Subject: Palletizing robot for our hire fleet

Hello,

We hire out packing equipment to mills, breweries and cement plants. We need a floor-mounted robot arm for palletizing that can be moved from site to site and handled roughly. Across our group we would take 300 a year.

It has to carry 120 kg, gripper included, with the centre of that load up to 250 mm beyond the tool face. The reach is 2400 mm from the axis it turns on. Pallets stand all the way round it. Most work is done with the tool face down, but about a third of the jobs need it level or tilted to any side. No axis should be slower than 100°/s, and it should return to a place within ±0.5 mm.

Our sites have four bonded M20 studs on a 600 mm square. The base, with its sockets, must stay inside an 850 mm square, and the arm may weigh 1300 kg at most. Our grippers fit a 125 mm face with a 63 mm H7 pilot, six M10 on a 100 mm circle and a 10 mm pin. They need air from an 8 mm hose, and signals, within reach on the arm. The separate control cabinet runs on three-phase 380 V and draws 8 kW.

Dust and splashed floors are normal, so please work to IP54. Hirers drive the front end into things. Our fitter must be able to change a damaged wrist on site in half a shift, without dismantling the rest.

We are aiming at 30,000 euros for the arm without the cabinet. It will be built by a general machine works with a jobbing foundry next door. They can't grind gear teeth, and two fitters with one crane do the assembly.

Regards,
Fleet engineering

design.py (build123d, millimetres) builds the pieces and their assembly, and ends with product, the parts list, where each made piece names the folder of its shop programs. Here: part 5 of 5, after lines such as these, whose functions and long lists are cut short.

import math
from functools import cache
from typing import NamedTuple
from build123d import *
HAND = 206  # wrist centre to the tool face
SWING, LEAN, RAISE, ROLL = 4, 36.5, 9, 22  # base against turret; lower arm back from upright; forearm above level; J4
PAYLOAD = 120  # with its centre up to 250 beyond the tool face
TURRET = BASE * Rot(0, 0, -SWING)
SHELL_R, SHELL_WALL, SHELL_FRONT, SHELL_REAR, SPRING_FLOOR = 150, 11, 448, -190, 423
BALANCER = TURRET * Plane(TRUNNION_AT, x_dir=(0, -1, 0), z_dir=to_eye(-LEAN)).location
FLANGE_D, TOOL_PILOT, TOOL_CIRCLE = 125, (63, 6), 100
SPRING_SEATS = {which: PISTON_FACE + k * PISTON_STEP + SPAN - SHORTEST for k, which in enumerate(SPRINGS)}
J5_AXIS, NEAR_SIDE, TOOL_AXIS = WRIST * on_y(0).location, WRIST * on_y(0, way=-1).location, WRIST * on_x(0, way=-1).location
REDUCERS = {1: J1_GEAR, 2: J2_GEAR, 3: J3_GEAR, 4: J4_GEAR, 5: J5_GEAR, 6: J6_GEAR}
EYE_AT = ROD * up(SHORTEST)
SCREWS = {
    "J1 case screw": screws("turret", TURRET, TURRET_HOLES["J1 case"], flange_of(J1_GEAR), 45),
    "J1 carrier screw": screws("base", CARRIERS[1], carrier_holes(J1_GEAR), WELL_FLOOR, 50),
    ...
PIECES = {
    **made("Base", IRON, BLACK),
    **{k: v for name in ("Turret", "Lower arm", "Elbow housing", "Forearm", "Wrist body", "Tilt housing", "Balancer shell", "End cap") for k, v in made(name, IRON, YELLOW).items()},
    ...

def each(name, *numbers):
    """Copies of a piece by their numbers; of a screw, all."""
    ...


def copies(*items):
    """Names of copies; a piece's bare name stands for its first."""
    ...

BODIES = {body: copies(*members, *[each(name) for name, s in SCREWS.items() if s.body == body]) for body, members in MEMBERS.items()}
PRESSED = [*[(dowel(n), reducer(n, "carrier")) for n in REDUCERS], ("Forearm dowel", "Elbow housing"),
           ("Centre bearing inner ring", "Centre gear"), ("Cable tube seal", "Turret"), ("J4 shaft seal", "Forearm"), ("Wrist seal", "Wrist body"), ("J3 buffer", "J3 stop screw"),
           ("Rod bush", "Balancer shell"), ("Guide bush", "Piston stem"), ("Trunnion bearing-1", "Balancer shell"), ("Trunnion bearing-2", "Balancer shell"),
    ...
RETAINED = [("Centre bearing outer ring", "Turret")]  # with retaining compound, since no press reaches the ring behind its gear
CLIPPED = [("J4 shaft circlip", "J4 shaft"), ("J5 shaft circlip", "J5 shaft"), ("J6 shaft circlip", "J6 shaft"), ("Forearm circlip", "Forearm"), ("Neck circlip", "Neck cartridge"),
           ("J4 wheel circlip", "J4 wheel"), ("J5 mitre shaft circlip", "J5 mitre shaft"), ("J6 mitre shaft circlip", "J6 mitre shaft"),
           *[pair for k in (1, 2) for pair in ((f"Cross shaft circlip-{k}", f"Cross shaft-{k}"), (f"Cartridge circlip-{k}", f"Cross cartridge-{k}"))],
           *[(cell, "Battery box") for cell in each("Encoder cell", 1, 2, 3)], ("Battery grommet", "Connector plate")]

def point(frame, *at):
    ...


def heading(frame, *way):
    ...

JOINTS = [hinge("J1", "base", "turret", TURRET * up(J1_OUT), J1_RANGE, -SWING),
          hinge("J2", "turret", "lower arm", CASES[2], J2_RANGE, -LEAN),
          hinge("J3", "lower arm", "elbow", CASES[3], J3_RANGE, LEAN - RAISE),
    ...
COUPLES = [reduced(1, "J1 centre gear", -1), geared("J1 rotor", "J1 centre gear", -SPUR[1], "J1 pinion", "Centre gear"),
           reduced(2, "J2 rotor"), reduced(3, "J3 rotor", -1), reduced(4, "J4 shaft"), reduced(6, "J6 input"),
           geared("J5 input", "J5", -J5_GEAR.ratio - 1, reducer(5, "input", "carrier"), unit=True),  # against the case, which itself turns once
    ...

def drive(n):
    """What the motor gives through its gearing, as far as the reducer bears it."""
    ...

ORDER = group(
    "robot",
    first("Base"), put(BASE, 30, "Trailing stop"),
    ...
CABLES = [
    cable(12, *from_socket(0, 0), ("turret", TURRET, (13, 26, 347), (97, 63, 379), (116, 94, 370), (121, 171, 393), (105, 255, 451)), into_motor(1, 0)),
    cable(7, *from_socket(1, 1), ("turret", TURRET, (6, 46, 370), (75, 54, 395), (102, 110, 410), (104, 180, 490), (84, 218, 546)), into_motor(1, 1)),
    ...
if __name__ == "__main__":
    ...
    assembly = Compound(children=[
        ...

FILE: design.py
        *SCREWS["J1 pinion screw"].copies(),  # J1 pinion screw
        *SCREWS["J2 case screw"].copies(),  # J2 case screw
        *SCREWS["J2 carrier screw"].copies(),  # J2 carrier screw
        *SCREWS["J2 motor screw"].copies(),  # J2 motor screw
        *SCREWS["J3 case screw"].copies(),  # J3 case screw
        *SCREWS["J3 carrier screw"].copies(),  # J3 carrier screw
        *SCREWS["J3 motor screw"].copies(),  # J3 motor screw
        *SCREWS["J3 stop screw"].copies(),  # J3 stop screw
        *SCREWS["Forearm screw"].copies(),  # Forearm screw
        *SCREWS["J4 motor screw"].copies(),  # J4 motor screw
        *SCREWS["J5 motor screw"].copies(),  # J5 motor screw
        *SCREWS["J6 motor screw"].copies(),  # J6 motor screw
        *SCREWS["J4 pinion screw"].copies(),  # J4 pinion screw
        *SCREWS["J5 pinion screw"].copies(),  # J5 pinion screw
        *SCREWS["J6 pinion screw"].copies(),  # J6 pinion screw
        *SCREWS["J4 case screw"].copies(),  # J4 case screw
        *SCREWS["J4 carrier screw"].copies(),  # J4 carrier screw
        *SCREWS["Neck cartridge screw"].copies(),  # Neck cartridge screw
        *SCREWS["J5 case screw"].copies(),  # J5 case screw
        *SCREWS["J5 carrier screw"].copies(),  # J5 carrier screw
        *SCREWS["Cross cartridge screw"].copies(),  # Cross cartridge screw
        *SCREWS["J6 cover screw"].copies(),  # J6 cover screw
        *SCREWS["J6 case screw"].copies(),  # J6 case screw
        *SCREWS["Flange screw"].copies(),  # Flange screw
        *SCREWS["Forearm mark screw"].copies(),  # Forearm mark screw
        *SCREWS["Wrist mark screw"].copies(),  # Wrist mark screw
        *SCREWS["End cap screw"].copies(),  # End cap screw
        *SCREWS["Guide bar screw"].copies(),  # Guide bar screw
        *SCREWS["Jack hole screw"].copies(),  # Jack hole screw
        *SCREWS["Near trunnion screw"].copies(),  # Near trunnion screw
        *SCREWS["Far trunnion screw"].copies(),  # Far trunnion screw
        *SCREWS["Eye pin screw"].copies(),  # Eye pin screw
        *SCREWS["Turret bracket screw"].copies(),  # Turret bracket screw
        *SCREWS["Elbow bracket screw"].copies(),  # Elbow bracket screw
        *SCREWS["Turret clamp screw"].copies(),  # Turret clamp screw
        *SCREWS["Elbow clamp screw"].copies(),  # Elbow clamp screw
        *SCREWS["Arm clamp screw"].copies(),  # Arm clamp screw
        *SCREWS["Turret box screw"].copies(),  # Turret box screw
        *SCREWS["Elbow box screw"].copies(),  # Elbow box screw
        *SCREWS["Plate screw"].copies(),  # Plate screw
        *SCREWS["Socket screw"].copies(),  # Socket screw
        *SCREWS["Battery box screw"].copies(),  # Battery box screw
        *SCREWS["Earth screw"].copies(),  # Earth screw
        *SCREWS["Base earth screw"].copies(),  # Base earth screw
        *SCREWS["Harness clamp screw"].copies(),  # Harness clamp screw
        *SCREWS["Deck plug"].copies(),  # Deck plug
        *SCREWS["J1 grease plug"].copies(),  # J1 grease plug
        *SCREWS["J2 grease plug"].copies(),  # J2 grease plug
        *SCREWS["J3 grease plug"].copies(),  # J3 grease plug
        *SCREWS["Gear box grease plug"].copies(),  # Gear box grease plug
        *SCREWS["J4 grease plug"].copies(),  # J4 grease plug
        *SCREWS["J5 grease plug"].copies(),  # J5 grease plug
        *SCREWS["Wrist grease plug"].copies(),  # Wrist grease plug
        *SCREWS["Hand grease plug"].copies(),  # Hand grease plug
        *SCREWS["J6 grease plug"].copies(),  # J6 grease plug
    ])

    product = {
        "name": "Six-axis palletizing robot, 120 kg, 2400 mm",
        "yearly": 300,
        "pieces": PIECES,
        "bodies": BODIES,
        "joins": [[*copies(*pair), how] for how, pairs in (("press", PRESSED), ("glue", RETAINED), ("snap", CLIPPED)) for pair in pairs],
        "joints": JOINTS,
        "loops": [{"between": ["pull rod", "lower arm"], "at": point(EYE_AT), "axis": heading(TURRET, 0, 1, 0)}],
        "couples": COUPLES,
        "followers": [{"joint": "trailing stop", "between": ["Trailing stop-1", "Turret-1"], "pushed": True}],
        "springs": [{"copy": f"{which.title()} spring-1", "from": ["pull rod", point(BALANCER, 0, 0, seat)], "to": ["balancer", point(BALANCER, 0, 0, SPRING_FLOOR)]} for which, seat in SPRING_SEATS.items()],
        "drives": [drive(n) for n in REDUCERS],
        "tools": [{"on": "Tool flange-1", "at": point(TOOL_AXIS, 0, 0, HAND), "payload_kg": PAYLOAD}],
        "cables": CABLES,
        "order": ORDER,
        "show": [{"move": {"J1": 50, "J2": 60, "J3": -10, "J4": ROLL, "J5": -49}, "seconds": 1.6},
                 {"move": {"J2": 82, "J3": -12, "J5": -29}, "seconds": 0.7},
                 {"move": {"J2": 50, "J3": -15, "J5": -64}, "seconds": 0.7},
                 {"move": {"J1": -135, "J6": 185}, "seconds": 1.8},
                 {"move": {"J2": 70, "J3": -5, "J5": -34}, "seconds": 0.7},
                 {"move": {f"J{n}": 0 for n in REDUCERS}, "seconds": 1.7}],
        "stands": False,
        "mounted": ["Base-1", *each("Anchor stud", 1, 2, 3, 4)],
        "spec": {"grams": 1170000, "volts": 380, "watts": 8000, "ip": 54, "mates": [["Tool flange-1", f"PCD {TOOL_CIRCLE}"]]},
    }
